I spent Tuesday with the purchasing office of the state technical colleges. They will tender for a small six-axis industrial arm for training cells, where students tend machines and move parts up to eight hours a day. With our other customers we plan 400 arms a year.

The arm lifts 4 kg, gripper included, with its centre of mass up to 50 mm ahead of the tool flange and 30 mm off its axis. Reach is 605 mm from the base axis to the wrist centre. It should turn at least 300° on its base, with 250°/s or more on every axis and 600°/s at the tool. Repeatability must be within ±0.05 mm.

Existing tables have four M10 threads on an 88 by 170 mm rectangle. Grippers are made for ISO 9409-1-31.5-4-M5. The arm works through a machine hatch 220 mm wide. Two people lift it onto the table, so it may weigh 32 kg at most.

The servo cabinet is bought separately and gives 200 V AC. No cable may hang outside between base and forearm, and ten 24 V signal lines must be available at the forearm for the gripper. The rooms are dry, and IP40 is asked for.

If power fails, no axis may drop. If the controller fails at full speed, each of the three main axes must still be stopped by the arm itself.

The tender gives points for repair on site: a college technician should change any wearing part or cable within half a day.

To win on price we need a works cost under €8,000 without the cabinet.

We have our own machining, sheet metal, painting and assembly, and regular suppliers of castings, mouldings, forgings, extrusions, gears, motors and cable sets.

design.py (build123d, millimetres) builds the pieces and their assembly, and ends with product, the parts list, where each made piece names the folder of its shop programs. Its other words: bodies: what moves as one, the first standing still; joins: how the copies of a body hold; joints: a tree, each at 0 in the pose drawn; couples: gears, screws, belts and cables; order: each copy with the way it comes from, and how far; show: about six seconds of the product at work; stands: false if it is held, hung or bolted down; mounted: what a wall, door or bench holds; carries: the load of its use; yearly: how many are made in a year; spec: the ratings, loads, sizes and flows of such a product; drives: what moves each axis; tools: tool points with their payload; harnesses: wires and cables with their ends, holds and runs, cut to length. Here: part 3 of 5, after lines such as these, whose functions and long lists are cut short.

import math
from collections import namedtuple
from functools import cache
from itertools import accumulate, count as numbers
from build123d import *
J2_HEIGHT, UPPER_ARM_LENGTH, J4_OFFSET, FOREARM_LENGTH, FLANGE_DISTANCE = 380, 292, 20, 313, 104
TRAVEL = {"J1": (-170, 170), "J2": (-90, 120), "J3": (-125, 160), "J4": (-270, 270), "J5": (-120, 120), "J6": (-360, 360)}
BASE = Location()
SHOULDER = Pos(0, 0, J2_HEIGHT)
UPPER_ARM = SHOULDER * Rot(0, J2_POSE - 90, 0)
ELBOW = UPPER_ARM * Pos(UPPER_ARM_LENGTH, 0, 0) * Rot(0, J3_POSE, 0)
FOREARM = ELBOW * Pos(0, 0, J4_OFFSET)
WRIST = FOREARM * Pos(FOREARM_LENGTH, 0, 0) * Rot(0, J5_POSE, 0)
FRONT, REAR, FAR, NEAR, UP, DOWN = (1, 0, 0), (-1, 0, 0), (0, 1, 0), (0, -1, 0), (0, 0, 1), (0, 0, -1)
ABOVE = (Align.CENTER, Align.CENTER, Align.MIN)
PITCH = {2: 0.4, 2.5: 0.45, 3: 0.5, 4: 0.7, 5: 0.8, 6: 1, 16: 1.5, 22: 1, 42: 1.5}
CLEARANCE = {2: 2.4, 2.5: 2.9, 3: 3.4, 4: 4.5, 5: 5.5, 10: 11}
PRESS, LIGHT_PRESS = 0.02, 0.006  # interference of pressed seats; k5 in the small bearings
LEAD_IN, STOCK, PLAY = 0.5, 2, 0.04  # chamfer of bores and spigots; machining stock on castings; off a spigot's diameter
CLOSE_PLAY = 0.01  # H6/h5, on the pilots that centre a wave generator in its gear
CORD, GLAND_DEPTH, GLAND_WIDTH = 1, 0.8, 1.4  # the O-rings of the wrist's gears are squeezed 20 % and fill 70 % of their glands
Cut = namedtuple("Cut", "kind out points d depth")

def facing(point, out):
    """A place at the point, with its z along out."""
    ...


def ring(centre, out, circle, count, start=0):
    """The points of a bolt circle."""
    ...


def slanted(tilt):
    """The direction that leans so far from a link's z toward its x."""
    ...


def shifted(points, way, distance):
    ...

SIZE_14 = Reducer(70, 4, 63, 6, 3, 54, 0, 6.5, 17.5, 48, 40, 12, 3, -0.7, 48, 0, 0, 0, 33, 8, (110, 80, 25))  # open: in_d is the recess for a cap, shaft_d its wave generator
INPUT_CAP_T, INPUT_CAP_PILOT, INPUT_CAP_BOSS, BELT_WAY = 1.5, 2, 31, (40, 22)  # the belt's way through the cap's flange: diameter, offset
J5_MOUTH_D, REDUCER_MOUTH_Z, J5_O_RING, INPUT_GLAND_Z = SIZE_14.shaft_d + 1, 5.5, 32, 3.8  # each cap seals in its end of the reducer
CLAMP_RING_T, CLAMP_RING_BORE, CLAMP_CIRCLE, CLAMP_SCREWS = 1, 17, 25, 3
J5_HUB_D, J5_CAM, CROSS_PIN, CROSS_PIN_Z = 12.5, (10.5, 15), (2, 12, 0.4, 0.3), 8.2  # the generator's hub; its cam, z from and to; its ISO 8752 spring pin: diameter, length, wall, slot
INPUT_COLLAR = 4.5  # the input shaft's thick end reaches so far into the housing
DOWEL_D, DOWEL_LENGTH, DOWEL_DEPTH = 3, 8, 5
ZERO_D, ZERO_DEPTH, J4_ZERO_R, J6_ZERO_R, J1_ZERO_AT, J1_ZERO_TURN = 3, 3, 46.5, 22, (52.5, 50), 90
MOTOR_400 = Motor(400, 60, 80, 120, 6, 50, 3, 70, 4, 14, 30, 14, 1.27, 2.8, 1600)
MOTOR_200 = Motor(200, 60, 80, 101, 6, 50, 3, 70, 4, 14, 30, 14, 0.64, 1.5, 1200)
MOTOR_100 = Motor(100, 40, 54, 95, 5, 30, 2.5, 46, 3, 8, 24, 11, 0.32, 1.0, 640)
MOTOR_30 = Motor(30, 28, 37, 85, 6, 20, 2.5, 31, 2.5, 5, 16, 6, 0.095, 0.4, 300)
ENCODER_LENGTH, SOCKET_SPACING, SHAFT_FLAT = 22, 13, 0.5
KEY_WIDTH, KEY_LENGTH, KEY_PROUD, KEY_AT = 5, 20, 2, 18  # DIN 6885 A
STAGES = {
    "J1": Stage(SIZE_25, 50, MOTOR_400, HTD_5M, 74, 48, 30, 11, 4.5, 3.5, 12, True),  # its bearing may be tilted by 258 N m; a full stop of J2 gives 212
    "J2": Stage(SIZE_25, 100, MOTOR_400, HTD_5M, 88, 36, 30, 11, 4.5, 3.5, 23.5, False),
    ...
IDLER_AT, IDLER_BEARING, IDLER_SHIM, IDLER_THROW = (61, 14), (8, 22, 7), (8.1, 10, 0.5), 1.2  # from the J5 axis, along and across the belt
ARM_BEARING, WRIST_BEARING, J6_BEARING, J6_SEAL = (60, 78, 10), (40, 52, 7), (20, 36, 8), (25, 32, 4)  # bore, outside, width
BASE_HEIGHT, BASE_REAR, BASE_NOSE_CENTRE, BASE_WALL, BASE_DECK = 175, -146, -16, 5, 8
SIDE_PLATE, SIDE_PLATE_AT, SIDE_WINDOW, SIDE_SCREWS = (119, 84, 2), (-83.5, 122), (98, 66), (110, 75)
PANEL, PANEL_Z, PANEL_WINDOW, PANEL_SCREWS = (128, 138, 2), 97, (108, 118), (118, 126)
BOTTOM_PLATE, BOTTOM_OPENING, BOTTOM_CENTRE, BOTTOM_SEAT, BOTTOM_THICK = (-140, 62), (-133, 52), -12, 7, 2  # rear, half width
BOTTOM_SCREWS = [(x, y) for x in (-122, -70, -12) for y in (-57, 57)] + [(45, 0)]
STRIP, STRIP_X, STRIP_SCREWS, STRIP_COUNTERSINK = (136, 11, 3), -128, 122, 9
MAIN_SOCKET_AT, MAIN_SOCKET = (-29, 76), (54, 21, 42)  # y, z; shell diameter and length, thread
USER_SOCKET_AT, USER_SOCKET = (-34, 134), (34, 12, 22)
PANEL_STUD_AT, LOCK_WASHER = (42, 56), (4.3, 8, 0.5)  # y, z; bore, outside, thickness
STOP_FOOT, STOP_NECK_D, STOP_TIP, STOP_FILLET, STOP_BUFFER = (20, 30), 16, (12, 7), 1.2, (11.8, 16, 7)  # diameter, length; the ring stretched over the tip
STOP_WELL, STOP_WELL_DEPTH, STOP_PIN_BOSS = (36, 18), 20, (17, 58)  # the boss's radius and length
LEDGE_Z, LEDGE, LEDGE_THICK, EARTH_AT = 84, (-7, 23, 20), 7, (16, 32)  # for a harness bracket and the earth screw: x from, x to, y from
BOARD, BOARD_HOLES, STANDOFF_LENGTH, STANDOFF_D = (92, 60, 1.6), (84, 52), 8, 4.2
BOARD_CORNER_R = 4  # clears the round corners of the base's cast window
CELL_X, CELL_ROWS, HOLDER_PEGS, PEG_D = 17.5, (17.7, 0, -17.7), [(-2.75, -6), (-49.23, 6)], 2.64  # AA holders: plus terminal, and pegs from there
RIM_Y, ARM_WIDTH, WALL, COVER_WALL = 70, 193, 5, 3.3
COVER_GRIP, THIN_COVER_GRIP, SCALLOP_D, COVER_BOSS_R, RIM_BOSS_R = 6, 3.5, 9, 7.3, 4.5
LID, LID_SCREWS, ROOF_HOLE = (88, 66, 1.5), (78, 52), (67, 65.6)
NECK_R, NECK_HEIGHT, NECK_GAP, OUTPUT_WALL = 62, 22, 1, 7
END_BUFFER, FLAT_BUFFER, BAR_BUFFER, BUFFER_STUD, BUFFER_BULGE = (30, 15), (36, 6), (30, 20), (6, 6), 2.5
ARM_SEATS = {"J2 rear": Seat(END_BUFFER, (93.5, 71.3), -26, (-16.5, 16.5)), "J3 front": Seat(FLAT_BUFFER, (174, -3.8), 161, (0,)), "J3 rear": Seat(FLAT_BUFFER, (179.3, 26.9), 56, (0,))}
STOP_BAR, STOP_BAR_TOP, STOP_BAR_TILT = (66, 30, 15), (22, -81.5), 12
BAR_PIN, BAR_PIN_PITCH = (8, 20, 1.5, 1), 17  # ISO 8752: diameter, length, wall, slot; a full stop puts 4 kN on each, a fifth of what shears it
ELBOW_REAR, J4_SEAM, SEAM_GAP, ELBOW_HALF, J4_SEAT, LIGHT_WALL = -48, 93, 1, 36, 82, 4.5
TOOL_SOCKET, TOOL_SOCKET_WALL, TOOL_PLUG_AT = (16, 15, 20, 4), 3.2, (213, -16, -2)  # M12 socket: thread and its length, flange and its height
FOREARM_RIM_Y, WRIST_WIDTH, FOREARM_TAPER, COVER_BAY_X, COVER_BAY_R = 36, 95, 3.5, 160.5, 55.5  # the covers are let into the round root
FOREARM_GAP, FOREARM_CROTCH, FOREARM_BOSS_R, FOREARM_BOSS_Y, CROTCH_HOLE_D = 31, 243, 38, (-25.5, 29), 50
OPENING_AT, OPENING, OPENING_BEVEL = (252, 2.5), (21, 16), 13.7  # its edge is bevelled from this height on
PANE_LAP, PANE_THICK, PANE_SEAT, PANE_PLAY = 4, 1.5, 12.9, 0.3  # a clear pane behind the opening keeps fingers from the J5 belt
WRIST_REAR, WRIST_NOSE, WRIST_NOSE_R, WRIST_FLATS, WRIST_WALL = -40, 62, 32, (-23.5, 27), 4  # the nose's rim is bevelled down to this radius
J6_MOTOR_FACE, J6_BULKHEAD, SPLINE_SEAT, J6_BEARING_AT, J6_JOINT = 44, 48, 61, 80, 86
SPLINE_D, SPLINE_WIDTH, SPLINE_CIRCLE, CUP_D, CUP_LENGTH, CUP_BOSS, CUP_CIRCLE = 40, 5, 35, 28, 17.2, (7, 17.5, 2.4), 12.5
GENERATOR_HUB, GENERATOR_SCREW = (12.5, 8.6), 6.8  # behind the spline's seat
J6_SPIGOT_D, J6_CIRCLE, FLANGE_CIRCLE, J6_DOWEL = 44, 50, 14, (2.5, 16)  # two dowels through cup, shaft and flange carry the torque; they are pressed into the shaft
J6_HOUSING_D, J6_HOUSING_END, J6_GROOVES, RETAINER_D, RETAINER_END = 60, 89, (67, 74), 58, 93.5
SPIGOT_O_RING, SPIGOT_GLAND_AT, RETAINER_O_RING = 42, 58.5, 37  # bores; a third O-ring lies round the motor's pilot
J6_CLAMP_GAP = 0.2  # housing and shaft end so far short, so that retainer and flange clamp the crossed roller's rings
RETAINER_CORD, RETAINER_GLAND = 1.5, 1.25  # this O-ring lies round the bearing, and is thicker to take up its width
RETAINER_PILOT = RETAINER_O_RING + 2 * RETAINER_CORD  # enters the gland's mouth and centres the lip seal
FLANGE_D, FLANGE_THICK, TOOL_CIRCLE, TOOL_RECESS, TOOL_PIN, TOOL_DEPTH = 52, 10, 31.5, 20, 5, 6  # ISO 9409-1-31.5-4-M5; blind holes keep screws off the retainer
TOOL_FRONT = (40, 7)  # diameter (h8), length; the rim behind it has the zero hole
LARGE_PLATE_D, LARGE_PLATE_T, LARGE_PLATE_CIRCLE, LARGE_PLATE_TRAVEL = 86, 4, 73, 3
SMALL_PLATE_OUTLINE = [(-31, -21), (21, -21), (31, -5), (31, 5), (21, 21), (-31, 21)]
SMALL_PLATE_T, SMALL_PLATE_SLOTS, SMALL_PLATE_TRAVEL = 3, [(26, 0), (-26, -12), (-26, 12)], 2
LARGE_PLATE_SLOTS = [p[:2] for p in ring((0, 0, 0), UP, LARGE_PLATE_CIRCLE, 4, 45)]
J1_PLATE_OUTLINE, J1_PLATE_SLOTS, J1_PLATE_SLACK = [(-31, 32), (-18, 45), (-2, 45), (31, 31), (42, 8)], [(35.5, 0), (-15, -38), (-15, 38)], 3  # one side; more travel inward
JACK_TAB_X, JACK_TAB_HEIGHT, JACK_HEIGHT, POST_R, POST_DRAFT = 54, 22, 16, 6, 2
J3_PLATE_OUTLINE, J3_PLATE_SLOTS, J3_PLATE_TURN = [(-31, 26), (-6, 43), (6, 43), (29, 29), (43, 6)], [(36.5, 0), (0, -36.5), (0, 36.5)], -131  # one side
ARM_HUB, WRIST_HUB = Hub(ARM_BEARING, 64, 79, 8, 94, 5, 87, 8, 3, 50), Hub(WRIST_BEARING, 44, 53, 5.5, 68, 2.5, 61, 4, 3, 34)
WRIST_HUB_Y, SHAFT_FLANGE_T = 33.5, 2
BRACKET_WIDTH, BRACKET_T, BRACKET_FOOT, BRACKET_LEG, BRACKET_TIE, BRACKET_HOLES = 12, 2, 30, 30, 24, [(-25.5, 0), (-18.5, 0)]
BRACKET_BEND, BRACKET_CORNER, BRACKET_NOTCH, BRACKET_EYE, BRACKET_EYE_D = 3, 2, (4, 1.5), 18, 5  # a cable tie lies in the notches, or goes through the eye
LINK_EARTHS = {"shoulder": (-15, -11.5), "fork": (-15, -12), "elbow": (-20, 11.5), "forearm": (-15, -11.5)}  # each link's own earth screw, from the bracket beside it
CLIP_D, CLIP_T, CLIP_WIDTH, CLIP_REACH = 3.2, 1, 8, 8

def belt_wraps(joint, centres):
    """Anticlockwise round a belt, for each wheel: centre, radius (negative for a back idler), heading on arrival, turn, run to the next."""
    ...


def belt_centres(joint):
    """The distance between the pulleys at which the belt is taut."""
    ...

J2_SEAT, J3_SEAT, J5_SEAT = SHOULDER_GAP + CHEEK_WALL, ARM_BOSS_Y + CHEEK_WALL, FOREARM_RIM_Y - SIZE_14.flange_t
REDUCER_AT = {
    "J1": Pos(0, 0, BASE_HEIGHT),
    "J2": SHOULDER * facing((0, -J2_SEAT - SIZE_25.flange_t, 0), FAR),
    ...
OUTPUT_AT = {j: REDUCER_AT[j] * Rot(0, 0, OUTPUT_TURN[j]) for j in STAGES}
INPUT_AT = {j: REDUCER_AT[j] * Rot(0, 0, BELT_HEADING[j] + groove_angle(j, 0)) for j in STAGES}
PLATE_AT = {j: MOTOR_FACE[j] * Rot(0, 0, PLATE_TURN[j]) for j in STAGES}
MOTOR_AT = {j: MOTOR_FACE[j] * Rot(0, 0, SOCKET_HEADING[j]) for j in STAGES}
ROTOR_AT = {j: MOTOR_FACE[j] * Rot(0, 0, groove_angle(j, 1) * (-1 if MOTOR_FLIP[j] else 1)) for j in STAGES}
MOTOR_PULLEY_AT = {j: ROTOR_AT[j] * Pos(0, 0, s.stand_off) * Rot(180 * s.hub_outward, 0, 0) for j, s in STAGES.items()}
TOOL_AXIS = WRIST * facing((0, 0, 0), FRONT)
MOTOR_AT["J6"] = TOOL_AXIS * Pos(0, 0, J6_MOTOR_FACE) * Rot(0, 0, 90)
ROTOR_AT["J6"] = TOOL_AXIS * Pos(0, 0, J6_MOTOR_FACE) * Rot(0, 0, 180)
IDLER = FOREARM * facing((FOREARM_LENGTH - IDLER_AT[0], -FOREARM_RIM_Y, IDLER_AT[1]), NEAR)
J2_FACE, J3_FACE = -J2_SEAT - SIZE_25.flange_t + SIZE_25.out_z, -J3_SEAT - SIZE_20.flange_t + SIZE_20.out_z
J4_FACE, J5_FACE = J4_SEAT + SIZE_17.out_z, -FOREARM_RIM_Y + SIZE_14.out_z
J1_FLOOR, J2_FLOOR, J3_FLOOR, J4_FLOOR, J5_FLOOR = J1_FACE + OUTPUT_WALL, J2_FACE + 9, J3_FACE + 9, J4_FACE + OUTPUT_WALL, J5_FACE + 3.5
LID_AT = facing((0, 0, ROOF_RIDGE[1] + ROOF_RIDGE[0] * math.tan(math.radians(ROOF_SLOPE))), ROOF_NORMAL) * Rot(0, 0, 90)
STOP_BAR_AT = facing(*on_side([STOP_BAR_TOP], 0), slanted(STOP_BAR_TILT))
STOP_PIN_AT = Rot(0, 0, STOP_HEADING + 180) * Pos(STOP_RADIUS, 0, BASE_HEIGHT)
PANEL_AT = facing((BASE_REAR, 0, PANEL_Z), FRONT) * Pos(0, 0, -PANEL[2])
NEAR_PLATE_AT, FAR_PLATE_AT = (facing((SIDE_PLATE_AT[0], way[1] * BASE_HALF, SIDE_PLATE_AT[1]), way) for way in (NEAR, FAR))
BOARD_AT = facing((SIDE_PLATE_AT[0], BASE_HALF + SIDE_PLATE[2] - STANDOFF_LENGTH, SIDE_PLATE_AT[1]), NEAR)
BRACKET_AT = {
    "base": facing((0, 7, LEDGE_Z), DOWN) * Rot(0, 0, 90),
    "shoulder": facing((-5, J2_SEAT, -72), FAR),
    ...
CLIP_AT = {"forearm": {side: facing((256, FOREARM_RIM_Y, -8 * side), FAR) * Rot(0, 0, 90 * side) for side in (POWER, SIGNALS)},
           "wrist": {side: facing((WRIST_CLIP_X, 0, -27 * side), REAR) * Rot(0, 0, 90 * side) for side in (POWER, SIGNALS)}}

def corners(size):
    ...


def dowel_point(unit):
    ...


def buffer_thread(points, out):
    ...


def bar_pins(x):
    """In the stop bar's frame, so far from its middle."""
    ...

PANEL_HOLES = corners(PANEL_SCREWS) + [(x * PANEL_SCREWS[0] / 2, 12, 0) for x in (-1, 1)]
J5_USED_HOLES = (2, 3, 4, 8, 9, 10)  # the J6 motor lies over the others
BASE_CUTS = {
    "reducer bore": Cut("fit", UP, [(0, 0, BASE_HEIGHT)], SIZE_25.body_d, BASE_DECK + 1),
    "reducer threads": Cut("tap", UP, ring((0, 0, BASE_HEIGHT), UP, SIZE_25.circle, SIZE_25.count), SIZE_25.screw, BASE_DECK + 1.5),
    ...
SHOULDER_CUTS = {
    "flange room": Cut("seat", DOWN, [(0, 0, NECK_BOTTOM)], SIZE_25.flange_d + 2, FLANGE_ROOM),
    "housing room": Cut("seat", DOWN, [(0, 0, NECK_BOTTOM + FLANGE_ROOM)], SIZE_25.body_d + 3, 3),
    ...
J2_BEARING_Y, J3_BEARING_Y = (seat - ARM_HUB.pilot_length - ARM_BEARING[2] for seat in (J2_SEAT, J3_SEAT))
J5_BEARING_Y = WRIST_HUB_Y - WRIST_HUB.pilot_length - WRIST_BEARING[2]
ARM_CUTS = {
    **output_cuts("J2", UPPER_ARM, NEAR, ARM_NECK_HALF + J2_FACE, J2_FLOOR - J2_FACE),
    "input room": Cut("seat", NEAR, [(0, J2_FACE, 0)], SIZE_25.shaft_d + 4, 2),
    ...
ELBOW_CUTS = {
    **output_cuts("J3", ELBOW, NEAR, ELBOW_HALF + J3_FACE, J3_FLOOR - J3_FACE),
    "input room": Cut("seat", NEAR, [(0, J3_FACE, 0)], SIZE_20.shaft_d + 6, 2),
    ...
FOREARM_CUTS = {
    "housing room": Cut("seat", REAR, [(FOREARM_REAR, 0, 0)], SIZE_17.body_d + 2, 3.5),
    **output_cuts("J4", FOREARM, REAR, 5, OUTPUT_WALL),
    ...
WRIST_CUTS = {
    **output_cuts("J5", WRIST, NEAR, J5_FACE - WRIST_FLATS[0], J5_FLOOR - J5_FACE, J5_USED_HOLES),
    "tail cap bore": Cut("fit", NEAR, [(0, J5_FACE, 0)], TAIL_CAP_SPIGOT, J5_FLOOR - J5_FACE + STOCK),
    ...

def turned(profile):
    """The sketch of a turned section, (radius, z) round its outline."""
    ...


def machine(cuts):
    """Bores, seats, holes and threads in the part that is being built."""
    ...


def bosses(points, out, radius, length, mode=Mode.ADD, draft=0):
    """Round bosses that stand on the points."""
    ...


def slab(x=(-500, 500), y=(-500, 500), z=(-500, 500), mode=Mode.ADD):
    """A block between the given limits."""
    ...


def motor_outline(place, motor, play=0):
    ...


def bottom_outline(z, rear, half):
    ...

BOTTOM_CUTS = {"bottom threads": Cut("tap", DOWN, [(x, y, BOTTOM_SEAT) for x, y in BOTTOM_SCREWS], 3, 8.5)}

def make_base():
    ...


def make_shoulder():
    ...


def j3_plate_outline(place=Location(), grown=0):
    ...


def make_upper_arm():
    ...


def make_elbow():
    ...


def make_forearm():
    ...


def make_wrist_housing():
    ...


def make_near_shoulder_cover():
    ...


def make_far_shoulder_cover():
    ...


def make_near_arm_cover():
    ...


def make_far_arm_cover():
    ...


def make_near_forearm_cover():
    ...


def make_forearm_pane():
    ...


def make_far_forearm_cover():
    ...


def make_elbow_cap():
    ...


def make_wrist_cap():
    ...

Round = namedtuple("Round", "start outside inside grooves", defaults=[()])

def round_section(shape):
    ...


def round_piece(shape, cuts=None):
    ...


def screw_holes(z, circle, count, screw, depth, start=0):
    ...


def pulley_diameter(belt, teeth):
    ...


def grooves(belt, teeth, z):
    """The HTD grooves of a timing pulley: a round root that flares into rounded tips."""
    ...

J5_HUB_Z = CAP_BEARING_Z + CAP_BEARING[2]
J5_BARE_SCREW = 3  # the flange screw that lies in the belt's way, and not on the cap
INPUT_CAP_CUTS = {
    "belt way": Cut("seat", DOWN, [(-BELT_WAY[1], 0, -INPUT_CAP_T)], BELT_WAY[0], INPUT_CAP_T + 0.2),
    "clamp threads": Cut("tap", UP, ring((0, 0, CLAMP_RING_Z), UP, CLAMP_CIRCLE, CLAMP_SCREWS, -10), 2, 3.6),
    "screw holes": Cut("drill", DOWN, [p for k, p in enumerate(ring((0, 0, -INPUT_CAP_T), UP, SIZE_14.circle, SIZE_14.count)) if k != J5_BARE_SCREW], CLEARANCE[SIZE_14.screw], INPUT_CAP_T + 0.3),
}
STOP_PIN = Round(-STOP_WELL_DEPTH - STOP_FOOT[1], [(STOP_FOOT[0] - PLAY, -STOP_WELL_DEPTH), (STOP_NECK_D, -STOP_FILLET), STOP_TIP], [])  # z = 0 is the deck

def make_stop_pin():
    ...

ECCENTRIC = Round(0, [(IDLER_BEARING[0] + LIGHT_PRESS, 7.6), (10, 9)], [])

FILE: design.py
J6_BEARING_END, CUP_FACE, FLANGE_BACK = J6_BEARING_AT + J6_BEARING[2], SPLINE_SEAT + CUP_LENGTH, FLANGE_DISTANCE - FLANGE_THICK
J6_GROOVE_WIDTH, J6_GROOVE_DEPTH = 1, 0.5
J6_HOUSING = Round(SPLINE_SEAT - SPLINE_WIDTH, [(J6_SPIGOT_D - CLOSE_PLAY, WRIST_NOSE), (J6_HOUSING_D, J6_HOUSING_END - J6_CLAMP_GAP)],
                   [(SPLINE_D, SPLINE_SEAT), (CUP_D + 1.5, J6_BEARING_AT), (J6_BEARING[1], J6_BEARING_END - RETAINER_GLAND), (RETAINER_PILOT, J6_HOUSING_END - J6_CLAMP_GAP)],
                   [(J6_SPIGOT_D - 2 * GLAND_DEPTH, SPIGOT_GLAND_AT, GLAND_WIDTH), *[(J6_HOUSING_D - 2 * J6_GROOVE_DEPTH, z, J6_GROOVE_WIDTH) for z in J6_GROOVES]])
J6_HOUSING_CUTS = {
    "screw holes": Cut("drill", DOWN, ring((0, 0, WRIST_NOSE), UP, J6_CIRCLE, 8, 22.5), CLEARANCE[3], J6_HOUSING_END - WRIST_NOSE + 0.3),
    "spline threads": Cut("tap", DOWN, ring((0, 0, SPLINE_SEAT), UP, SPLINE_CIRCLE, 6, 30), 2.5, 6.5),
}
RETAINER = Round(J6_BEARING_END, [(RETAINER_PILOT - PLAY, J6_HOUSING_END), (RETAINER_D, RETAINER_END)], [(30, J6_HOUSING_END + 0.3), (J6_SEAL[1], RETAINER_END)])
RETAINER_CUTS = {
    "screw seats": Cut("seat", UP, ring((0, 0, RETAINER_END), UP, J6_CIRCLE, 8, 22.5), 6, 3),
    "screw holes": screw_holes(RETAINER_END - 3, J6_CIRCLE, 8, 3, 1.5, 22.5),
    "zero hole": Cut("ream", UP, [(0, -J6_ZERO_R, RETAINER_END)], ZERO_D, 2),
}


def j6_dowels(z):
    return ring((0, 0, z), UP, CUP_CIRCLE, 2)


def flange_screws(z):
    return [p for start in (60, 120) for p in ring((0, 0, z), UP, FLANGE_CIRCLE, 2, start)]


J6_SHAFT = Round(CUP_FACE - 2, [(CUP_BOSS[0] - PLAY, CUP_FACE), (26, J6_BEARING_AT), (J6_BEARING[0], J6_JOINT - J6_CLAMP_GAP)], [])
J6_SHAFT_CUTS = {
    "cup threads": Cut("tap", DOWN, ring((0, 0, CUP_FACE), UP, CUP_CIRCLE, 6, 30), 2, 8.6),
    "flange threads": Cut("tap", DOWN, flange_screws(CUP_FACE), 3, 8.8),
    "dowel holes": Cut("ream", DOWN, j6_dowels(CUP_FACE), J6_DOWEL[0] - PRESS / 2, J6_JOINT - CUP_FACE + 0.5),
}
FLANGE_RIM_END = FLANGE_DISTANCE - TOOL_FRONT[1]
FLANGE = Round(J6_JOINT, [(J6_BEARING[0], J6_BEARING_END), (J6_SEAL[0], FLANGE_BACK), (FLANGE_D, FLANGE_RIM_END), (TOOL_FRONT[0], FLANGE_DISTANCE)],
               [(6, FLANGE_BACK), (TOOL_RECESS, FLANGE_DISTANCE)])
FLANGE_CUTS = {
    "screw holes": Cut("drill", UP, flange_screws(FLANGE_BACK), CLEARANCE[3], FLANGE_BACK - J6_JOINT + 0.3),
    "zero hole": Cut("ream", UP, [(0, -J6_ZERO_R, FLANGE_RIM_END)], ZERO_D, FLANGE_RIM_END - FLANGE_BACK + 0.5),
    "tool threads": Cut("tap", UP, ring((0, 0, FLANGE_DISTANCE), UP, TOOL_CIRCLE, 4, 45), 5, TOOL_DEPTH),
    "tool pin hole": Cut("ream", UP, ring((0, 0, FLANGE_DISTANCE), UP, TOOL_CIRCLE, 1, 90), TOOL_PIN, TOOL_DEPTH),
    "dowel holes": Cut("ream", DOWN, j6_dowels(J6_JOINT), J6_DOWEL[0], FLANGE_BACK - J6_JOINT + 0.5),
}


def make_j6_housing():
    return round_piece(J6_HOUSING, J6_HOUSING_CUTS)


def make_j6_retainer():
    return round_piece(RETAINER, RETAINER_CUTS)


def make_j6_output_shaft():
    return round_piece(J6_SHAFT, J6_SHAFT_CUTS)


def make_tool_flange():
    return round_piece(FLANGE, FLANGE_CUTS)


# ---------------------------------------------------------------- the stop bar, from flat bar: its top is z = 0
STOP_BAR_CUTS = {"buffer thread": buffer_thread([(0, 0, 0)], UP), "pin holes": Cut("drill", FRONT, bar_pins(STOP_BAR[0] / 2), BAR_PIN[0], STOP_BAR[0] + 1)}


def make_stop_bar():
    with BuildPart() as bar:
        Box(*STOP_BAR, align=(Align.CENTER, Align.CENTER, Align.MAX))
        machine(STOP_BAR_CUTS)
    return bar.part


# ---------------------------------------------------------------- sheet pieces: the underside is z = 0
def holes(points, d):
    with Locations(*[p[:2] for p in points]):
        Circle(d / 2, mode=Mode.SUBTRACT)


def side_plate(standoffs):
    with BuildPart() as plate:
        with BuildSketch():
            RectangleRounded(*SIDE_PLATE[:2], 4)
            holes(corners(SIDE_SCREWS), CLEARANCE[3])
            if standoffs:
                holes(corners(BOARD_HOLES), STANDOFF_D)
        extrude(amount=SIDE_PLATE[2])
    return plate.part


def make_side_plate():
    return side_plate(False)


def make_battery_plate():
    return side_plate(True)


STRIP_HOLES = Cut("drill", UP, [(0, y * STRIP_SCREWS / 2, STRIP[2]) for y in (-1, 1)], CLEARANCE[4], STRIP[2] + 1)


def make_top_strip():
    with BuildPart() as strip:
        with BuildSketch():
            SlotOverall(*STRIP[:2], rotation=90)
        extrude(amount=STRIP[2])
        with Locations(*STRIP_HOLES.points):
            CounterSinkHole(STRIP_HOLES.d / 2, STRIP_COUNTERSINK / 2, counter_sink_angle=90)
    return strip.part


def make_connector_panel():
    with BuildPart() as panel:
        with BuildSketch():
            RectangleRounded(*PANEL[:2], 5)
            holes(PANEL_HOLES, CLEARANCE[4])
            holes([(PANEL_STUD_AT[0], PANEL_STUD_AT[1] - PANEL_Z)], CLEARANCE[4])
            for (y, z), socket in ((MAIN_SOCKET_AT, MAIN_SOCKET), (USER_SOCKET_AT, USER_SOCKET)):
                holes([(y, z - PANEL_Z)], socket[2] + 0.4)
        extrude(amount=PANEL[2])
    return panel.part


def make_bottom_plate():
    with BuildPart() as plate:
        extrude(bottom_outline(0, *BOTTOM_PLATE), BOTTOM_THICK)
        with Locations(*BOTTOM_SCREWS):
            Hole(CLEARANCE[3] / 2)
    return plate.part


def make_shoulder_lid():
    with BuildPart() as lid:
        with BuildSketch():
            RectangleRounded(*LID[:2], 5)
            holes(corners(LID_SCREWS), CLEARANCE[3])
        extrude(amount=LID[2])
    return lid.part


def make_j5_clamp_ring():
    with BuildPart() as clamp:
        with BuildSketch():
            Circle(INPUT_CAP_BOSS / 2)
            holes([(0, 0)], CLAMP_RING_BORE)
            holes(INPUT_CAP_CUTS["clamp threads"].points, CLEARANCE[2])
        extrude(amount=CLAMP_RING_T)
    return clamp.part


def motor_plate_cuts(motor, thick, start):
    return {"motor pilot": Cut("fit", DOWN, [(0, 0, 0)], motor.pilot_d, thick + 0.5),
            "motor threads": Cut("tap", DOWN, ring((0, 0, 0), UP, motor.circle, 4, start), motor.screw, thick + 2.2 * PITCH[motor.screw])}


LARGE_PLATE_CUTS, SMALL_PLATE_CUTS = motor_plate_cuts(MOTOR_400, LARGE_PLATE_T, 0), motor_plate_cuts(MOTOR_100, SMALL_PLATE_T, 45)
J3_PLATE_CUTS = motor_plate_cuts(MOTOR_200, LARGE_PLATE_T, 45)
J1_PLATE_CUTS = J3_PLATE_CUTS | {"jack thread": Cut("tap", FRONT, [(JACK_TAB_X + LARGE_PLATE_T, 0, JACK_HEIGHT)], 4, LARGE_PLATE_T + 1.5)}


def j1_plate_blank(tab_end):
    side = [*J1_PLATE_OUTLINE, (tab_end, J1_PLATE_OUTLINE[-1][1])]
    with BuildSketch() as blank:
        Polygon(*[(x, -y) for x, y in side], *side[::-1], align=None)
        fillet(blank.vertices().filter_by_position(Axis.X, -100, tab_end - 1), 3)
        with Locations(*[(x + J1_PLATE_SLACK / 2, y) for x, y in J1_PLATE_SLOTS]):
            SlotCenterToCenter(LARGE_PLATE_TRAVEL + J1_PLATE_SLACK, CLEARANCE[4], mode=Mode.SUBTRACT)
    return blank.sketch


def large_plate_blank():
    """The slots lie along the belt"""
    with BuildSketch() as blank:
        Circle(LARGE_PLATE_D / 2)
        with Locations(*LARGE_PLATE_SLOTS):
            SlotCenterToCenter(LARGE_PLATE_TRAVEL, CLEARANCE[4], mode=Mode.SUBTRACT)
    return blank.sketch


def j3_plate_blank():
    with BuildSketch() as blank:
        add(j3_plate_outline())
        with Locations(*J3_PLATE_SLOTS):
            SlotCenterToCenter(LARGE_PLATE_TRAVEL, CLEARANCE[4], rotation=-J3_PLATE_TURN, mode=Mode.SUBTRACT)
    return blank.sketch


def small_plate_blank():
    with BuildSketch() as blank:
        Polygon(*SMALL_PLATE_OUTLINE, align=None)
        fillet(blank.vertices(), 3)
        with Locations(*SMALL_PLATE_SLOTS):
            SlotCenterToCenter(SMALL_PLATE_TRAVEL, CLEARANCE[3], mode=Mode.SUBTRACT)
    return blank.sketch


def motor_plate(blank, thick, cuts):
    with BuildPart() as plate:
        extrude(blank, thick)
        machine(cuts)
    return plate.part


def make_j1_motor_plate():
    thick, root, back = LARGE_PLATE_T, JACK_TAB_X - LARGE_PLATE_T - 1, JACK_TAB_X + LARGE_PLATE_T
    with BuildPart() as plate:
        extrude(j1_plate_blank(root), thick)
        with BuildSketch(Plane.XZ) as tab:
            Polygon((root, 0), (back, 0), (back, JACK_TAB_HEIGHT), (JACK_TAB_X, JACK_TAB_HEIGHT), (JACK_TAB_X, thick), (root, thick), align=None)
            fillet(tab.vertices().sort_by_distance((JACK_TAB_X, thick, 0))[0], thick)
            fillet(tab.vertices().sort_by_distance((back, 0, 0))[0], 2 * thick)
        extrude(amount=J1_PLATE_OUTLINE[-1][1], both=True)
        machine(J1_PLATE_CUTS)
    return plate.part


def make_large_motor_plate():
    return motor_plate(large_plate_blank(), LARGE_PLATE_T, LARGE_PLATE_CUTS)


def make_j3_motor_plate():
    return motor_plate(j3_plate_blank(), LARGE_PLATE_T, J3_PLATE_CUTS)


def make_small_motor_plate():
    return motor_plate(small_plate_blank(), SMALL_PLATE_T, SMALL_PLATE_CUTS)


def make_harness_bracket():
    with BuildPart() as bracket:
        with BuildSketch(Plane.XZ) as angle:
            Polygon((0, 0), (0, BRACKET_LEG), (-BRACKET_T, BRACKET_LEG), (-BRACKET_T, BRACKET_T), (-BRACKET_FOOT, BRACKET_T), (-BRACKET_FOOT, 0), align=None)
            fillet(angle.vertices().sort_by_distance((-BRACKET_T, BRACKET_T, 0))[0], BRACKET_BEND)
            fillet(angle.vertices().sort_by_distance((0, 0, 0))[0], BRACKET_BEND + BRACKET_T)
        extrude(amount=BRACKET_WIDTH / 2, both=True)
        fillet(bracket.edges().filter_by(Axis.X).group_by(Axis.Z)[-1], BRACKET_CORNER)
        with Locations(*BRACKET_HOLES):
            Hole(CLEARANCE[3] / 2)
        with Locations(*[(0, side * BRACKET_WIDTH / 2, BRACKET_TIE) for side in (-1, 1)]):
            Box(4 * BRACKET_T, 2 * BRACKET_NOTCH[1], BRACKET_NOTCH[0], mode=Mode.SUBTRACT)
        bosses([(0, 0, BRACKET_EYE)], REAR, BRACKET_EYE_D / 2, BRACKET_T, Mode.SUBTRACT)
    return bracket.part


def make_battery_board():
    with BuildPart() as board:
        with BuildSketch():
            RectangleRounded(*BOARD[:2], BOARD_CORNER_R)
            holes(corners(BOARD_HOLES), 3.2)
            holes([(CELL_X + x, row + y) for row in CELL_ROWS for x, y in HOLDER_PEGS], PEG_D)
        extrude(amount=BOARD[2])
    return board.part


# ---------------------------------------------------------------- bought pieces
def unit_thread_depth(screw):
    return 2 * screw + 1


def output_threads(unit):
    return Cut("tap", UP, ring((0, 0, unit.out_z), UP, unit.out_circle, unit.out_count), unit.out_screw, unit_thread_depth(unit.out_screw))


def input_threads(unit):
    return Cut("tap", DOWN, ring((0, 0, unit.in_z), UP, unit.in_circle, unit.in_count), unit.in_screw, 5.5)


def plain_threads(cut):
    bosses(cut.points, tuple(-c for c in cut.out), cut.d / 2, cut.depth, Mode.SUBTRACT)


def make_reducer_housing(unit):
    outside = [(unit.body_d - PLAY, 0)] * bool(unit.depth) + [(unit.flange_d, unit.flange_t), (unit.body_d - PLAY, unit.flange_t + unit.neck)]
    mouth = [(unit.in_d + 0.6, INPUT_COLLAR - unit.depth), (unit.shaft_d + 0.1, REDUCER_MOUTH_Z)] if unit.depth else [(unit.in_d, INPUT_CAP_PILOT + 0.3), (J5_MOUTH_D, REDUCER_MOUTH_Z)]
    inside = [*mouth, (unit.out_d + 0.1, unit.flange_t + unit.neck)]
    with BuildPart() as housing:
        revolve(round_section(Round(-unit.depth, outside, inside)), Axis.Z)
        bosses(ring((0, 0, 0), UP, unit.circle, unit.count), UP, unit.screw / 2 + 0.25, unit.flange_t, Mode.SUBTRACT)
    return housing.part


def make_reducer_output(unit):
    with BuildPart() as output:
        revolve(round_section(Round(REDUCER_MOUTH_Z + 0.05, [(unit.out_d - (PLAY if unit.depth else CLOSE_PLAY), unit.out_z)], [(unit.shaft_d + 0.6, unit.out_z)])), Axis.Z)
        plain_threads(output_threads(unit))
        bosses(dowel_point(unit), DOWN, (DOWEL_D + PLAY) / 2, DOWEL_DEPTH, Mode.SUBTRACT)
    return output.part


def make_reducer_input(unit):
    end = unit.out_z + 1
    with BuildPart() as shaft:
        revolve(round_section(Round(unit.in_z, [(unit.in_d - PLAY, INPUT_COLLAR - unit.depth - 0.05), (unit.shaft_d, end)], [(unit.bore, end)])), Axis.Z)
        plain_threads(input_threads(unit))
    return shaft.part


def make_j5_generator():
    hole = Cut("drill", FRONT, [(J5_HUB_D / 2, 0, CROSS_PIN_Z)], CROSS_PIN[0], J5_HUB_D)
    return round_piece(Round(J5_HUB_Z, [(J5_HUB_D, J5_CAM[0]), (SIZE_14.shaft_d, J5_CAM[1])], [(SIZE_14.bore, J5_CAM[1])]), {"pin hole": hole})


def motor_sockets(motor):
    """The mouths of the power and the encoder socket."""
    return [(motor.frame / 2 - motor.notch, side * SOCKET_SPACING / 2, ENCODER_LENGTH / 2 - motor.length) for side in (-1, 1)]


J6_MOTOR_THREADS = Cut("tap", UP, ring((0, 0, 0), UP, MOTOR_30.circle, 4, 45), MOTOR_30.screw, 6)


def make_motor_case(motor):
    with BuildPart() as case:
        extrude(motor_outline(Location(), motor), -motor.length)
        chamfer(case.edges().group_by(Axis.Z)[0], 1)
        Cylinder((motor.pilot_d - (CLOSE_PLAY if motor is MOTOR_30 else PLAY)) / 2, motor.pilot_h, align=ABOVE)
        bosses([(0, 0, -20.05)], UP, motor.shaft_d / 2 + 0.04, 30, Mode.SUBTRACT)
        if motor is MOTOR_30:
            plain_threads(J6_MOTOR_THREADS)
        else:
            bolts = ring((0, 0, 0), UP, motor.circle, 4, 45)
            bosses(bolts, DOWN, CLEARANCE[motor.screw] / 2, motor.flange_t, Mode.SUBTRACT)
            with BuildSketch(Plane.XY.offset(-motor.flange_t)):  # the corners are relieved for the screws
                with PolarLocations(motor.circle / 2 + 5, 4, 45):
                    SlotCenterToCenter(10, 2 * motor.screw + 1)
            extrude(amount=-motor.length, mode=Mode.SUBTRACT)
        slab(x=(motor.frame / 2 - motor.notch, 50), z=(-200, ENCODER_LENGTH - motor.length), mode=Mode.SUBTRACT)
        for mouth, size in zip(motor_sockets(motor), ((12, 10.2, 7.2), (6, 9.1, 4.4))):
            with Locations(mouth):
                Box(*size, mode=Mode.SUBTRACT)
    return case.part


def key_outline(x):
    with BuildSketch(Plane.YZ.offset(x)) as outline:
        with Locations((0, KEY_AT)):
            SlotOverall(KEY_LENGTH, KEY_WIDTH, rotation=90)
    return outline.sketch


def shaft_seat(motor):
    """The radius at which a set screw bears: on the key, or on the flat."""
    return motor.shaft_d / 2 + (KEY_PROUD if motor.frame == 60 else -SHAFT_FLAT)


def make_motor_shaft(motor):
    with BuildPart() as shaft:
        revolve(round_section(Round(-20, [(motor.shaft_d, motor.shaft_length)], [])), Axis.Z)
        if motor.frame == 60:
            extrude(key_outline(shaft_seat(motor)), -KEY_WIDTH, mode=Mode.SUBTRACT)
        else:
            slab(x=(shaft_seat(motor), 10), z=(4, 40), mode=Mode.SUBTRACT)
    return shaft.part


def make_motor_key():
    with BuildPart() as key:
        extrude(key_outline(shaft_seat(MOTOR_400)), -KEY_WIDTH)
    return key.part


def set_screw_thread(stage):
    belt, motor = stage.belt, stage.motor
    z = -belt.face / 2 - belt.flange_t - belt.hub_length / 2
    return Cut("tap", FRONT, [(motor.shaft_d + 1, 0, z)], motor.screw, motor.shaft_d / 2 + 2)


def make_motor_pulley(stage):
    belt, motor, outside = stage.belt, stage.motor, pulley_diameter(stage.belt, stage.driver)
    with BuildPart() as pulley:
        Cylinder(outside / 2, belt.face)
        extrude(grooves(belt, stage.driver, -belt.face / 2), belt.face, mode=Mode.SUBTRACT)
        for way in (UP, DOWN):
            bosses([(0, 0, way[2] * belt.face / 2)], way, outside / 2 + belt.pitch / 2, belt.flange_t)
        bosses([(0, 0, -belt.face / 2 - belt.flange_t)], DOWN, motor.shaft_d + 1, belt.hub_length)
        Hole(motor.shaft_d / 2)
        if motor.frame == 60:
            slab(x=(0, shaft_seat(motor) + 0.3), y=(-KEY_WIDTH / 2, KEY_WIDTH / 2), mode=Mode.SUBTRACT)
        plain_threads(set_screw_thread(stage))
    return pulley.part


def belt_point(wraps, along_belt, outward):
    """The point so far along a belt's pitch line and so far outside it."""
    along_belt %= sum(r * turn + run for _, r, _, turn, run in wraps)
    for centre, radius, heading, turn, run in wraps:
        if along_belt <= radius * turn + run + 1e-9:
            angle = heading + min(along_belt, radius * turn) / radius
            return centre + Vector(math.sin(angle), -math.cos(angle)) * (radius + outward) + Vector(math.cos(angle), math.sin(angle)) * max(along_belt - radius * turn, 0)
        along_belt -= radius * turn + run


def make_belt(joint):
    stage, belt, wraps = STAGES[joint], STAGES[joint].belt, belt_wraps(joint, belt_centres(joint))
    tooth = [(0.9 * belt.groove_r, 0.02), (0.7 * belt.groove_r, 0.6 * belt.groove_depth), (0.25 * belt.groove_r, 0.9 * belt.groove_depth)]
    tooth = [(-u, depth) for u, depth in tooth] + tooth[::-1]
    with BuildPart() as loop:
        with BuildSketch():
            with BuildLine():
                start = 0
                for _, radius, _, turn, run in wraps:
                    arc = ThreePointArc(*[belt_point(wraps, start + radius * turn * share, belt.back) for share in (0, 0.5, 1)])
                    start += radius * turn + run
                    Line(arc @ 1, belt_point(wraps, start, belt.back))
            make_face()
            Polygon(*[belt_point(wraps, k * belt.pitch + u, -belt.land - depth) for k in range(stage.teeth) for u, depth in tooth], align=None, mode=Mode.SUBTRACT)
        extrude(amount=belt.width / 2, both=True)
    return loop.part


def plain_ring(bore, outside, width):
    return round_piece(Round(0, [(outside, width)], [(bore, width)]))


def make_inner_ring(bore, outside, width):
    return plain_ring(bore, bore + 0.42 * (outside - bore), width)


def make_outer_ring(bore, outside, width):  # with the balls or rollers and the shields
    return plain_ring(bore + 0.42 * (outside - bore) + 0.08, outside, width)


def make_circular_spline():
    return round_piece(Round(-SPLINE_WIDTH, [(SPLINE_D - CLOSE_PLAY, 0)], [(CUP_D + 0.1, 0)]), {"holes": screw_holes(0, SPLINE_CIRCLE, 6, 2.5, SPLINE_WIDTH, 30)})


def make_flexspline():
    bore, boss, thick = CUP_BOSS
    r = CUP_D / 2
    with BuildPart() as cup:
        revolve(turned([(r, -SPLINE_WIDTH), (r, CUP_LENGTH - 1.5), (r - 1, CUP_LENGTH - 0.5), (boss / 2, CUP_LENGTH - 0.5), (boss / 2, CUP_LENGTH), (bore / 2, CUP_LENGTH),
                        (bore / 2, CUP_LENGTH - thick), (boss / 2, CUP_LENGTH - thick), (boss / 2, CUP_LENGTH - 1), (r - 1.2, CUP_LENGTH - 1), (r - 0.5, CUP_LENGTH - 1.7), (r - 0.5, -SPLINE_WIDTH)]), Axis.Z)
        with PolarLocations(CUP_CIRCLE / 2, 6, 30):
            Hole(CLEARANCE[2] / 2)
        with Locations(*j6_dowels(0)):
            Hole(J6_DOWEL[0] / 2)
    return cup.part


GENERATOR_THREADS = [Cut("tap", out, shifted([(0, 0, -GENERATOR_SCREW)], out, GENERATOR_HUB[0] / 2), 2, 4.2) for out in (FRONT, FAR)]


def make_wave_generator():
    with BuildPart() as generator:
        revolve(round_section(Round(-GENERATOR_HUB[1] - 0.4, [(GENERATOR_HUB[0], 0.3 - SPLINE_WIDTH), (CUP_D - 1.1, 0)], [(MOTOR_30.shaft_d, 0)])), Axis.Z)
        for thread in GENERATOR_THREADS:
            plain_threads(thread)
    return generator.part


def make_panel_socket(shell, length, thread):
    """A round connector with its cap on; z = 0 lies on the panel."""
    with BuildPart() as socket:
        revolve(round_section(Round(-9, [(thread, 0), (shell, length)], [])), Axis.Z)
        with Locations((0, 0, 4)):
            with PolarLocations(shell / 2 + 0.6, 24):  # grip of the cap
                Cylinder(1.2, length, align=ABOVE, mode=Mode.SUBTRACT)
        if thread == USER_SOCKET[2]:
            bosses([(0, 0, length)], UP, 4.5, 5)
    return socket.part


def make_socket_nut(thread):
    with BuildPart() as nut:
        with BuildSketch():
            RegularPolygon(thread / 2 + 2, 12, major_radius=False)
            Circle(thread / 2, mode=Mode.SUBTRACT)
        extrude(amount=5)
    return nut.part


def make_tool_socket(thread, tail, flange, height):
    return round_piece(Round(-tail, [(thread, 0), (flange, height)], [(0, height - 9), (12, height)]))


def make_crotch_plug():
    return round_piece(Round(-LIGHT_WALL, [(CROTCH_HOLE_D + 0.5, 0), (CROTCH_HOLE_D + 3, 1.2)], [(CROTCH_HOLE_D - 2.4, 0), (0, 1.2)]))


def make_cable_clip():
    with BuildPart() as clip:
        with BuildSketch(Plane.XZ):
            Rectangle(CLIP_REACH + 4, 2 * CLIP_T, align=Align.MIN)
            with Locations((0, CLIP_D / 2 + CLIP_T)):
                Circle(CLIP_D / 2 + CLIP_T)
                Circle(CLIP_D / 2, mode=Mode.SUBTRACT)
        extrude(amount=CLIP_WIDTH / 2, both=True)
        with Locations((CLIP_REACH, 0)):
            Hole(CLEARANCE[3] / 2)
    return clip.part

HEADS = {"ISO4762": {2: (3.8, 2, 1.5), 2.5: (4.5, 2.5, 2), 3: (5.5, 3, 2.5), 4: (7, 4, 3), 6: (10, 6, 5)},  # diameter, height, key
         "ISO7380": {3: (5.7, 1.65, 2), 4: (7.6, 2.2, 2.5)}, "ISO4026": {2: (2, 0, 0.9), 3: (3, 0, 1.5), 4: (4, 0, 2)}, "ISO10642": {4: (8.96, 0, 2.5)}}


@cache
def make_screw(standard, d, length):
    head, height, key = HEADS[standard][d]
    top = {"ISO4762": [(head / 2, 0), (head / 2, 0.9 * height), (0.45 * head, height)], "ISO4026": [], "ISO10642": [(head / 2, 0)],
           "ISO7380": [(head / 2, 0), (head / 2, 0.2 * height), (0.4 * head, 0.65 * height), (0.25 * head, height)]}[standard]
    neck = (d - head) / 2 if standard == "ISO10642" else 0
    with BuildPart() as screw:
        revolve(turned([(0, -length), (0.38 * d, -length), (d / 2, 0.12 * d - length), (d / 2, neck), *top, (0, height)]), Axis.Z)
        with BuildSketch(Plane.XY.offset(height)):
            RegularPolygon(key / 2, 6, major_radius=False)
        extrude(amount=-0.6 * key, mode=Mode.SUBTRACT)
    return screw.part


def make_nut(d, flats, height):
    with BuildPart() as nut:
        with BuildSketch():
            RegularPolygon(flats / 2, 6, major_radius=False)
            Circle(d / 2, mode=Mode.SUBTRACT)
        extrude(amount=height)
    return nut.part


def make_shim(bore, outside, thick):
    with BuildPart() as shim:
        Cylinder(outside / 2, thick, align=ABOVE)
        Hole(bore / 2)
    return shim.part


def make_lock_washer(bore, outside, thick):
    with BuildPart() as washer:
        with BuildSketch():
            Circle(outside / 2)
            Circle(bore / 2, mode=Mode.SUBTRACT)
            with PolarLocations(outside / 2, 8):
                Rectangle(1.8, 1, mode=Mode.SUBTRACT)
        extrude(amount=thick)
    return washer.part


def make_dowel(d=DOWEL_D, length=DOWEL_LENGTH, proud=0):
    return round_piece(Round(proud - length, [(d + PRESS / 2, proud)], []))


def make_spring_pin(d, length, wall, slot):
    """As fitted, with its slot in the line of the load."""
    with BuildPart() as pin:
        Cylinder(d / 2, length, align=(Align.CENTER, Align.CENTER, Align.MAX))
        chamfer(pin.edges().filter_by(GeomType.CIRCLE), wall / 2)
        Hole(d / 2 - wall)
        slab(x=(-slot / 2, slot / 2), y=(0, d), mode=Mode.SUBTRACT)
    return pin.part


def make_end_buffer(d, height):
    return round_piece(Round(-BUFFER_STUD[1], [(BUFFER_STUD[0], 0), (d, height)], []))


def make_o_ring(bore, cord=CORD):
    with BuildPart() as seal:
        Torus((bore + cord) / 2, cord / 2)
    return seal.part


def make_wave_washer(bore, outside, thick, height):
    wave = (height - thick) / 2
    rims = [Edge.make_spline([Vector(d / 2, 0, wave + wave * math.cos(math.radians(3 * a))).rotate(Axis.Z, a) for a in range(0, 360, 15)], periodic=True) for d in (bore, outside)]
    with BuildPart() as washer:
        add(Solid.extrude(Face.make_surface_from_curves(*rims), (0, 0, thick)))
    return washer.part


def make_standoff():
    with BuildPart() as standoff:
        Cylinder(STANDOFF_D / 2, STANDOFF_LENGTH, align=ABOVE)
        Hole(1.5)
    return standoff.part


def make_lip_seal(bore, outside, width):
    r, big = bore / 2, outside / 2 + 0.05
    with BuildPart() as seal:
        revolve(turned([(big, 0), (big, width), (r + 0.6, width), (r, 1.2), (r, 0.8), (r + 0.8, 0.5), (r + 1.5, width - 1), (big - 1, width - 1), (big - 1, 0)]), Axis.Z)
    return seal.part


# ---------------------------------------------------------------- screws: standard, thread, length, the body they move with, their places
# Screws in the drives are class 12.9. All but the earth screws go in with thread locker, which isn't listed as a join
Screws = namedtuple("Screws", "standard d length body places")
CAP, BUTTON, GRUB, COUNTERSUNK = HEADS


def screws_in(cut, link, body, grip, length, standard=CAP):
    """Screws in a set of threads, their heads so far above the mouths."""
    return Screws(standard, cut.d, length, body, [link * facing(p, cut.out) for p in shifted(cut.points, cut.out, grip)])


LINKS = {"base": (BASE, BASE_CUTS), "shoulder": (SHOULDER, SHOULDER_CUTS), "upper arm": (UPPER_ARM, ARM_CUTS),
         "elbow": (ELBOW, ELBOW_CUTS), "forearm": (FOREARM, FOREARM_CUTS), "wrist": (WRIST, WRIST_CUTS)}
CHAIN = [*LINKS, "flange"]
CARRIER, DRIVEN = dict(zip(TRAVEL, CHAIN)), dict(zip(TRAVEL, CHAIN[1:]))


def link_screws(body, threads, grip, length, standard=CAP):
    return screws_in(LINKS[body][1][threads], LINKS[body][0], body, grip, length, standard)


def drive_screws(joint, flange_length, output_grip, output_length):
    stage, unit, motor, body = STAGES[joint], STAGES[joint].reducer, STAGES[joint].motor, CARRIER[joint]
    plate = LARGE_PLATE_T if motor.frame == 60 else SMALL_PLATE_T
    output = screws_in(output_threads(unit), OUTPUT_AT[joint], DRIVEN[joint], output_grip, output_length)
    flange, grub = link_screws(body, "reducer threads", unit.flange_t, flange_length), set_screw_thread(stage)
    return {
        f"{joint} flange screw": flange._replace(places=[flange.places[J5_BARE_SCREW]]) if joint == "J5" else flange,
        f"{joint} output screw": output._replace(places=[output.places[k] for k in J5_USED_HOLES]) if joint == "J5" else output,
        **({f"{joint} pulley screw": screws_in(input_threads(unit), INPUT_AT[joint], f"{joint} input", stage.web, 8)} if unit.in_count else {}),
        f"{joint} motor screw": screws_in(motor_plate_cuts(motor, plate, 45)["motor threads"], MOTOR_AT[joint], body, motor.flange_t, motor.flange_t + plate),
        f"{joint} plate screw": link_screws(body, "plate threads", plate, 2 * plate + 2),
        f"{joint} set screw": screws_in(grub, MOTOR_PULLEY_AT[joint], f"{joint} rotor", shaft_seat(motor) + 5 - grub.points[0][0], 5, GRUB),
    }


MAIN_SOCKET_PLACE, USER_SOCKET_PLACE, PANEL_STUD_PLACE = (facing((BASE_REAR - PANEL[2], y, z), REAR) for y, z in (MAIN_SOCKET_AT, USER_SOCKET_AT, PANEL_STUD_AT))
GENERATOR_AT = ROTOR_AT["J6"] * Pos(0, 0, SPLINE_SEAT - J6_MOTOR_FACE)
JACK_TIP = J1_PLATE_SLOTS[0][0] + POST_R + (JACK_HEIGHT + 1.5 - LARGE_PLATE_T + STOCK) * math.tan(math.radians(POST_DRAFT))
BRACKET_BODY = dict(zip(BRACKET_AT, ("base", "shoulder", "upper arm", "upper arm", "elbow", "forearm", "elbow")))
EARTH_PLACES = {"base": facing((*EARTH_AT, LEDGE_Z), DOWN), "panel": facing((BASE_REAR, *PANEL_STUD_AT), FRONT),
                **{name: LINKS[BRACKET_BODY[name]][0] * BRACKET_AT[name] * Pos(*point) for name, point in LINK_EARTHS.items()}}
SCREWS = {
    **drive_screws("J1", 16, OUTPUT_WALL + SHAFT_FLANGE_T, 16), **drive_screws("J2", 16, J2_FLOOR - J2_FACE, 16), **drive_screws("J3", 14, J3_FLOOR - J3_FACE, 16),
    **drive_screws("J4", 14, OUTPUT_WALL + SHAFT_FLANGE_T, 14), **drive_screws("J5", 10, J5_FLOOR - J5_FACE, 8),
    "J5 input screw": screws_in(INPUT_CAP_CUTS["screw holes"]._replace(d=SIZE_14.screw), REDUCER_AT["J5"], "forearm", 0, 12),
    "J5 clamp screw": screws_in(INPUT_CAP_CUTS["clamp threads"], REDUCER_AT["J5"], "forearm", CLAMP_RING_T, 4),
    "J2 hub screw": link_screws("shoulder", "hub threads", ARM_HUB.flange_t, 10),
    "J3 hub screw": link_screws("upper arm", "hub threads", ARM_HUB.flange_t, 10),
    "J5 hub screw": link_screws("forearm", "hub threads", WRIST_HUB.flange_t, 6, BUTTON),
    "Idler screw": link_screws("forearm", "idler thread", ECCENTRIC.outside[-1][1], 14, BUTTON),
    "J6 motor screw": screws_in(J6_MOTOR_THREADS, MOTOR_AT["J6"], "wrist", J6_BULKHEAD - J6_MOTOR_FACE, 8),
    **{name: screws_in(thread, GENERATOR_AT, "J6 rotor", seat + 3 - GENERATOR_HUB[0] / 2, 3, GRUB)
       for name, thread, seat in zip(("J6 set screw", "J6 side set screw"), GENERATOR_THREADS, (shaft_seat(MOTOR_30), MOTOR_30.shaft_d / 2))},
    "Key hole screw": link_screws("wrist", "key hole", -2.5, 5, GRUB),  # sealed by its thread locker, it keeps the J6 grease in
    "Spline screw": screws_in(J6_HOUSING_CUTS["spline threads"], TOOL_AXIS, "wrist", SPLINE_WIDTH, 10),
    "Cup screw": screws_in(J6_SHAFT_CUTS["cup threads"], TOOL_AXIS, "flange", CUP_BOSS[2], 6),
    "J6 housing screw": link_screws("wrist", "nose threads", RETAINER_END - 3 - WRIST_NOSE, 35),
    "Tool flange screw": Screws(CAP, 3, 14, "flange", [TOOL_AXIS * Pos(*p) for p in FLANGE_CUTS["screw holes"].points]),
    "J1 jack screw": screws_in(J1_PLATE_CUTS["jack thread"], PLATE_AT["J1"], "base", JACK_TIP + 16 - JACK_TAB_X - LARGE_PLATE_T, 16, GRUB),
    "Stop pin screw": link_screws("base", "stop pin thread", STOP_PIN.outside[0][0] / 2 + 6 - STOP_PIN_BOSS[0], 6, GRUB),
    "Earth screw": link_screws("base", "earth thread", LOCK_WASHER[2], 8),
    **{f"{name.title()} earth screw": link_screws(BRACKET_BODY[name], "earth thread", LOCK_WASHER[2], 6) for name in LINK_EARTHS},
    "Panel earth screw": Screws(BUTTON, 4, 10, "base", [PANEL_STUD_PLACE]),
    "Strip screw": link_screws("base", "strip threads", STRIP[2], 10, COUNTERSUNK),
    "Panel screw": link_screws("base", "panel threads", PANEL[2], 8, BUTTON),
    "Side plate screw": link_screws("base", "near plate threads", SIDE_PLATE[2], 8, BUTTON),
    "Battery plate screw": link_screws("base", "far plate threads", SIDE_PLATE[2], 8, BUTTON),
    "Bottom screw": screws_in(BOTTOM_CUTS["bottom threads"], BASE, "base", BOTTOM_THICK, 8, BUTTON),
    "Board screw": Screws(BUTTON, 3, 6, "base", [BOARD_AT * Pos(x, y, BOARD[2]) for x, y, _ in corners(BOARD_HOLES)]),
    "Lid screw": link_screws("shoulder", "lid threads", LID[2], 6, BUTTON),
    "Base bracket screw": link_screws("base", "bracket threads", BRACKET_T, 8),
    "Shoulder bracket screw": link_screws("shoulder", "bracket threads", BRACKET_T, 8),
    "Barrel bracket screw": link_screws("upper arm", "barrel bracket threads", BRACKET_T, 8),
    "Fork bracket screw": link_screws("upper arm", "fork bracket threads", BRACKET_T, 6),
    "Elbow bracket screw": link_screws("elbow", "bracket threads", BRACKET_T, 8),
    "Forearm bracket screw": link_screws("forearm", "bracket threads", BRACKET_T, 6),
    "J4 bracket screw": link_screws("elbow", "J4 bracket threads", BRACKET_T, 8),
    **{f"{link.title()} clip screw": link_screws(link, "clip thread", 2 * CLIP_T, 6, BUTTON) for link in CLIP_AT},
    "Elbow plug screw": link_screws("elbow", "plug thread", 0, 5, GRUB),
    "Forearm plug screw": link_screws("forearm", "plug thread", 0, 5, GRUB),
    **{f"{side} {name} cover screw": link_screws(body, f"{side.lower()} cover threads", grip, length) for side in ("Near", "Far")
       for name, body, grip, length in (("shoulder", "shoulder", COVER_GRIP, 12), ("arm", "upper arm", COVER_GRIP, 12), ("forearm", "forearm", THIN_COVER_GRIP, 8))},
    "Elbow cap screw": link_screws("elbow", "cap threads", COVER_GRIP, 12),
    "Wrist cap screw": link_screws("wrist", "cap threads", THIN_COVER_GRIP, 8),
}
J1_SHAFT_AT, J4_SHAFT_AT = SHOULDER * Pos(0, 0, J1_FLOOR), FOREARM * facing((J4_FLOOR, 0, 0), FRONT)
ARM_HUB_AT = [SHOULDER * facing((0, J2_SEAT, 0), FAR), UPPER_ARM * facing((UPPER_ARM_LENGTH, J3_SEAT, 0), FAR)]
WRIST_HUB_AT = FOREARM * facing((FOREARM_LENGTH, WRIST_HUB_Y, 0), FAR)
TOOL_SOCKET_PLACE = FOREARM * Pos(*FOREARM_CUTS["socket thread"].points[0])
END_BUFFER_AT, FLAT_BUFFER_AT = ([UPPER_ARM * facing((seat.at[0], y, seat.at[1]), slanted(seat.tilt)) for seat in ARM_SEATS.values() if seat.buffer == size for y in seat.across]
                                 for size in (END_BUFFER, FLAT_BUFFER))
BAR_PIN_AT = [SHOULDER * STOP_BAR_AT * facing(p, out) for out in (FRONT, REAR) for p in bar_pins(out[0] * J2_SEAT)]
ARM_BEARING_AT = [UPPER_ARM * facing((0, J2_BEARING_Y, 0), FAR), ELBOW * facing((0, J3_BEARING_Y, 0), FAR)]
WRIST_BEARING_AT, IDLER_BEARING_AT = WRIST * facing((0, J5_BEARING_Y, 0), FAR), IDLER * Pos(0, 0, ECCENTRIC.outside[0][1] - IDLER_BEARING[2])


def screws(name):
    return [place * make_screw(*SCREWS[name][:3]) for place in SCREWS[name].places]


if __name__ == "__main__":
    assembly = Compound(children=[
        BASE * make_base(),  # Base-1
        SHOULDER * make_shoulder(),  # Shoulder-1
        UPPER_ARM * make_upper_arm(),  # Upper arm-1
        ELBOW * make_elbow(),  # Elbow-1
        FOREARM * make_forearm(),  # Forearm-1
        WRIST * make_wrist_housing(),  # Wrist housing-1
        SHOULDER * facing((0, -RIM_Y, 0), NEAR) * make_near_shoulder_cover(),  # Near shoulder cover-1
        SHOULDER * facing((0, RIM_Y, 0), FAR) * make_far_shoulder_cover(),  # Far shoulder cover-1
        UPPER_ARM * facing((0, -RIM_Y, 0), NEAR) * make_near_arm_cover(),  # Near arm cover-1
        UPPER_ARM * facing((0, RIM_Y, 0), FAR) * make_far_arm_cover(),  # Far arm cover-1
        FOREARM * facing((0, -FOREARM_RIM_Y, 0), NEAR) * make_near_forearm_cover(),  # Near forearm cover-1
        FOREARM * facing((0, -FOREARM_RIM_Y, 0), NEAR) * Pos(*OPENING_AT, PANE_SEAT - PANE_THICK - 0.05) * make_forearm_pane(),  # Forearm pane-1
        FOREARM * facing((0, FOREARM_RIM_Y, 0), FAR) * make_far_forearm_cover(),  # Far forearm cover-1
        ELBOW * facing((ELBOW_REAR, 0, 0), REAR) * make_elbow_cap(),  # Elbow cap-1
        WRIST * facing((WRIST_REAR, 0, 0), REAR) * make_wrist_cap(),  # Wrist cap-1
        NEAR_PLATE_AT * make_side_plate(),  # Side plate-1
        FAR_PLATE_AT * make_battery_plate(),  # Battery plate-1
        Pos(STRIP_X, 0, BASE_HEIGHT) * make_top_strip(),  # Top strip-1
        PANEL_AT * make_connector_panel(),  # Connector panel-1
        Pos(0, 0, BOTTOM_SEAT - BOTTOM_THICK) * make_bottom_plate(),  # Bottom plate-1
        SHOULDER * LID_AT * make_shoulder_lid(),  # Shoulder lid-1
        BOARD_AT * make_battery_board(),  # Battery board-1
        *[BOARD_AT * Pos(x, y, -STANDOFF_LENGTH) * make_standoff() for x, y, _ in corners(BOARD_HOLES)],  # Standoff
        MAIN_SOCKET_PLACE * make_panel_socket(*MAIN_SOCKET),  # Main connector-1
        MAIN_SOCKET_PLACE * Pos(0, 0, -PANEL[2] - 5) * make_socket_nut(MAIN_SOCKET[2]),  # Main connector nut-1
        USER_SOCKET_PLACE * make_panel_socket(*USER_SOCKET),  # User connector-1
        USER_SOCKET_PLACE * Pos(0, 0, -PANEL[2] - 5) * make_socket_nut(USER_SOCKET[2]),  # User connector nut-1
        *[place * make_lock_washer(*LOCK_WASHER) for place in EARTH_PLACES.values()],  # Earth lock washer
        EARTH_PLACES["panel"] * Pos(0, 0, LOCK_WASHER[2]) * make_nut(4, 7, 3.2),  # Earth nut-1
        TOOL_SOCKET_PLACE * make_tool_socket(*TOOL_SOCKET),  # Tool signal socket-1
        TOOL_SOCKET_PLACE * facing((0, 0, -TOOL_SOCKET_WALL), DOWN) * make_nut(TOOL_SOCKET[0], 19, 3),  # Tool socket nut-1
        STOP_PIN_AT * make_stop_pin(),  # Stop pin-1
        STOP_PIN_AT * plain_ring(*STOP_BUFFER),  # Stop buffer-1
        *[place * make_end_buffer(*END_BUFFER) for place in END_BUFFER_AT],  # End buffer
        *[place * make_end_buffer(*FLAT_BUFFER) for place in FLAT_BUFFER_AT],  # Flat buffer
        SHOULDER * STOP_BAR_AT * make_stop_bar(),  # Stop bar-1
        SHOULDER * STOP_BAR_AT * make_end_buffer(*BAR_BUFFER),  # Bar buffer-1
        *[place * make_spring_pin(*BAR_PIN) for place in BAR_PIN_AT],  # Stop bar pin
        FOREARM * facing((FOREARM_CROTCH, 0, 0), FRONT) * make_crotch_plug(),  # Fork plug-1
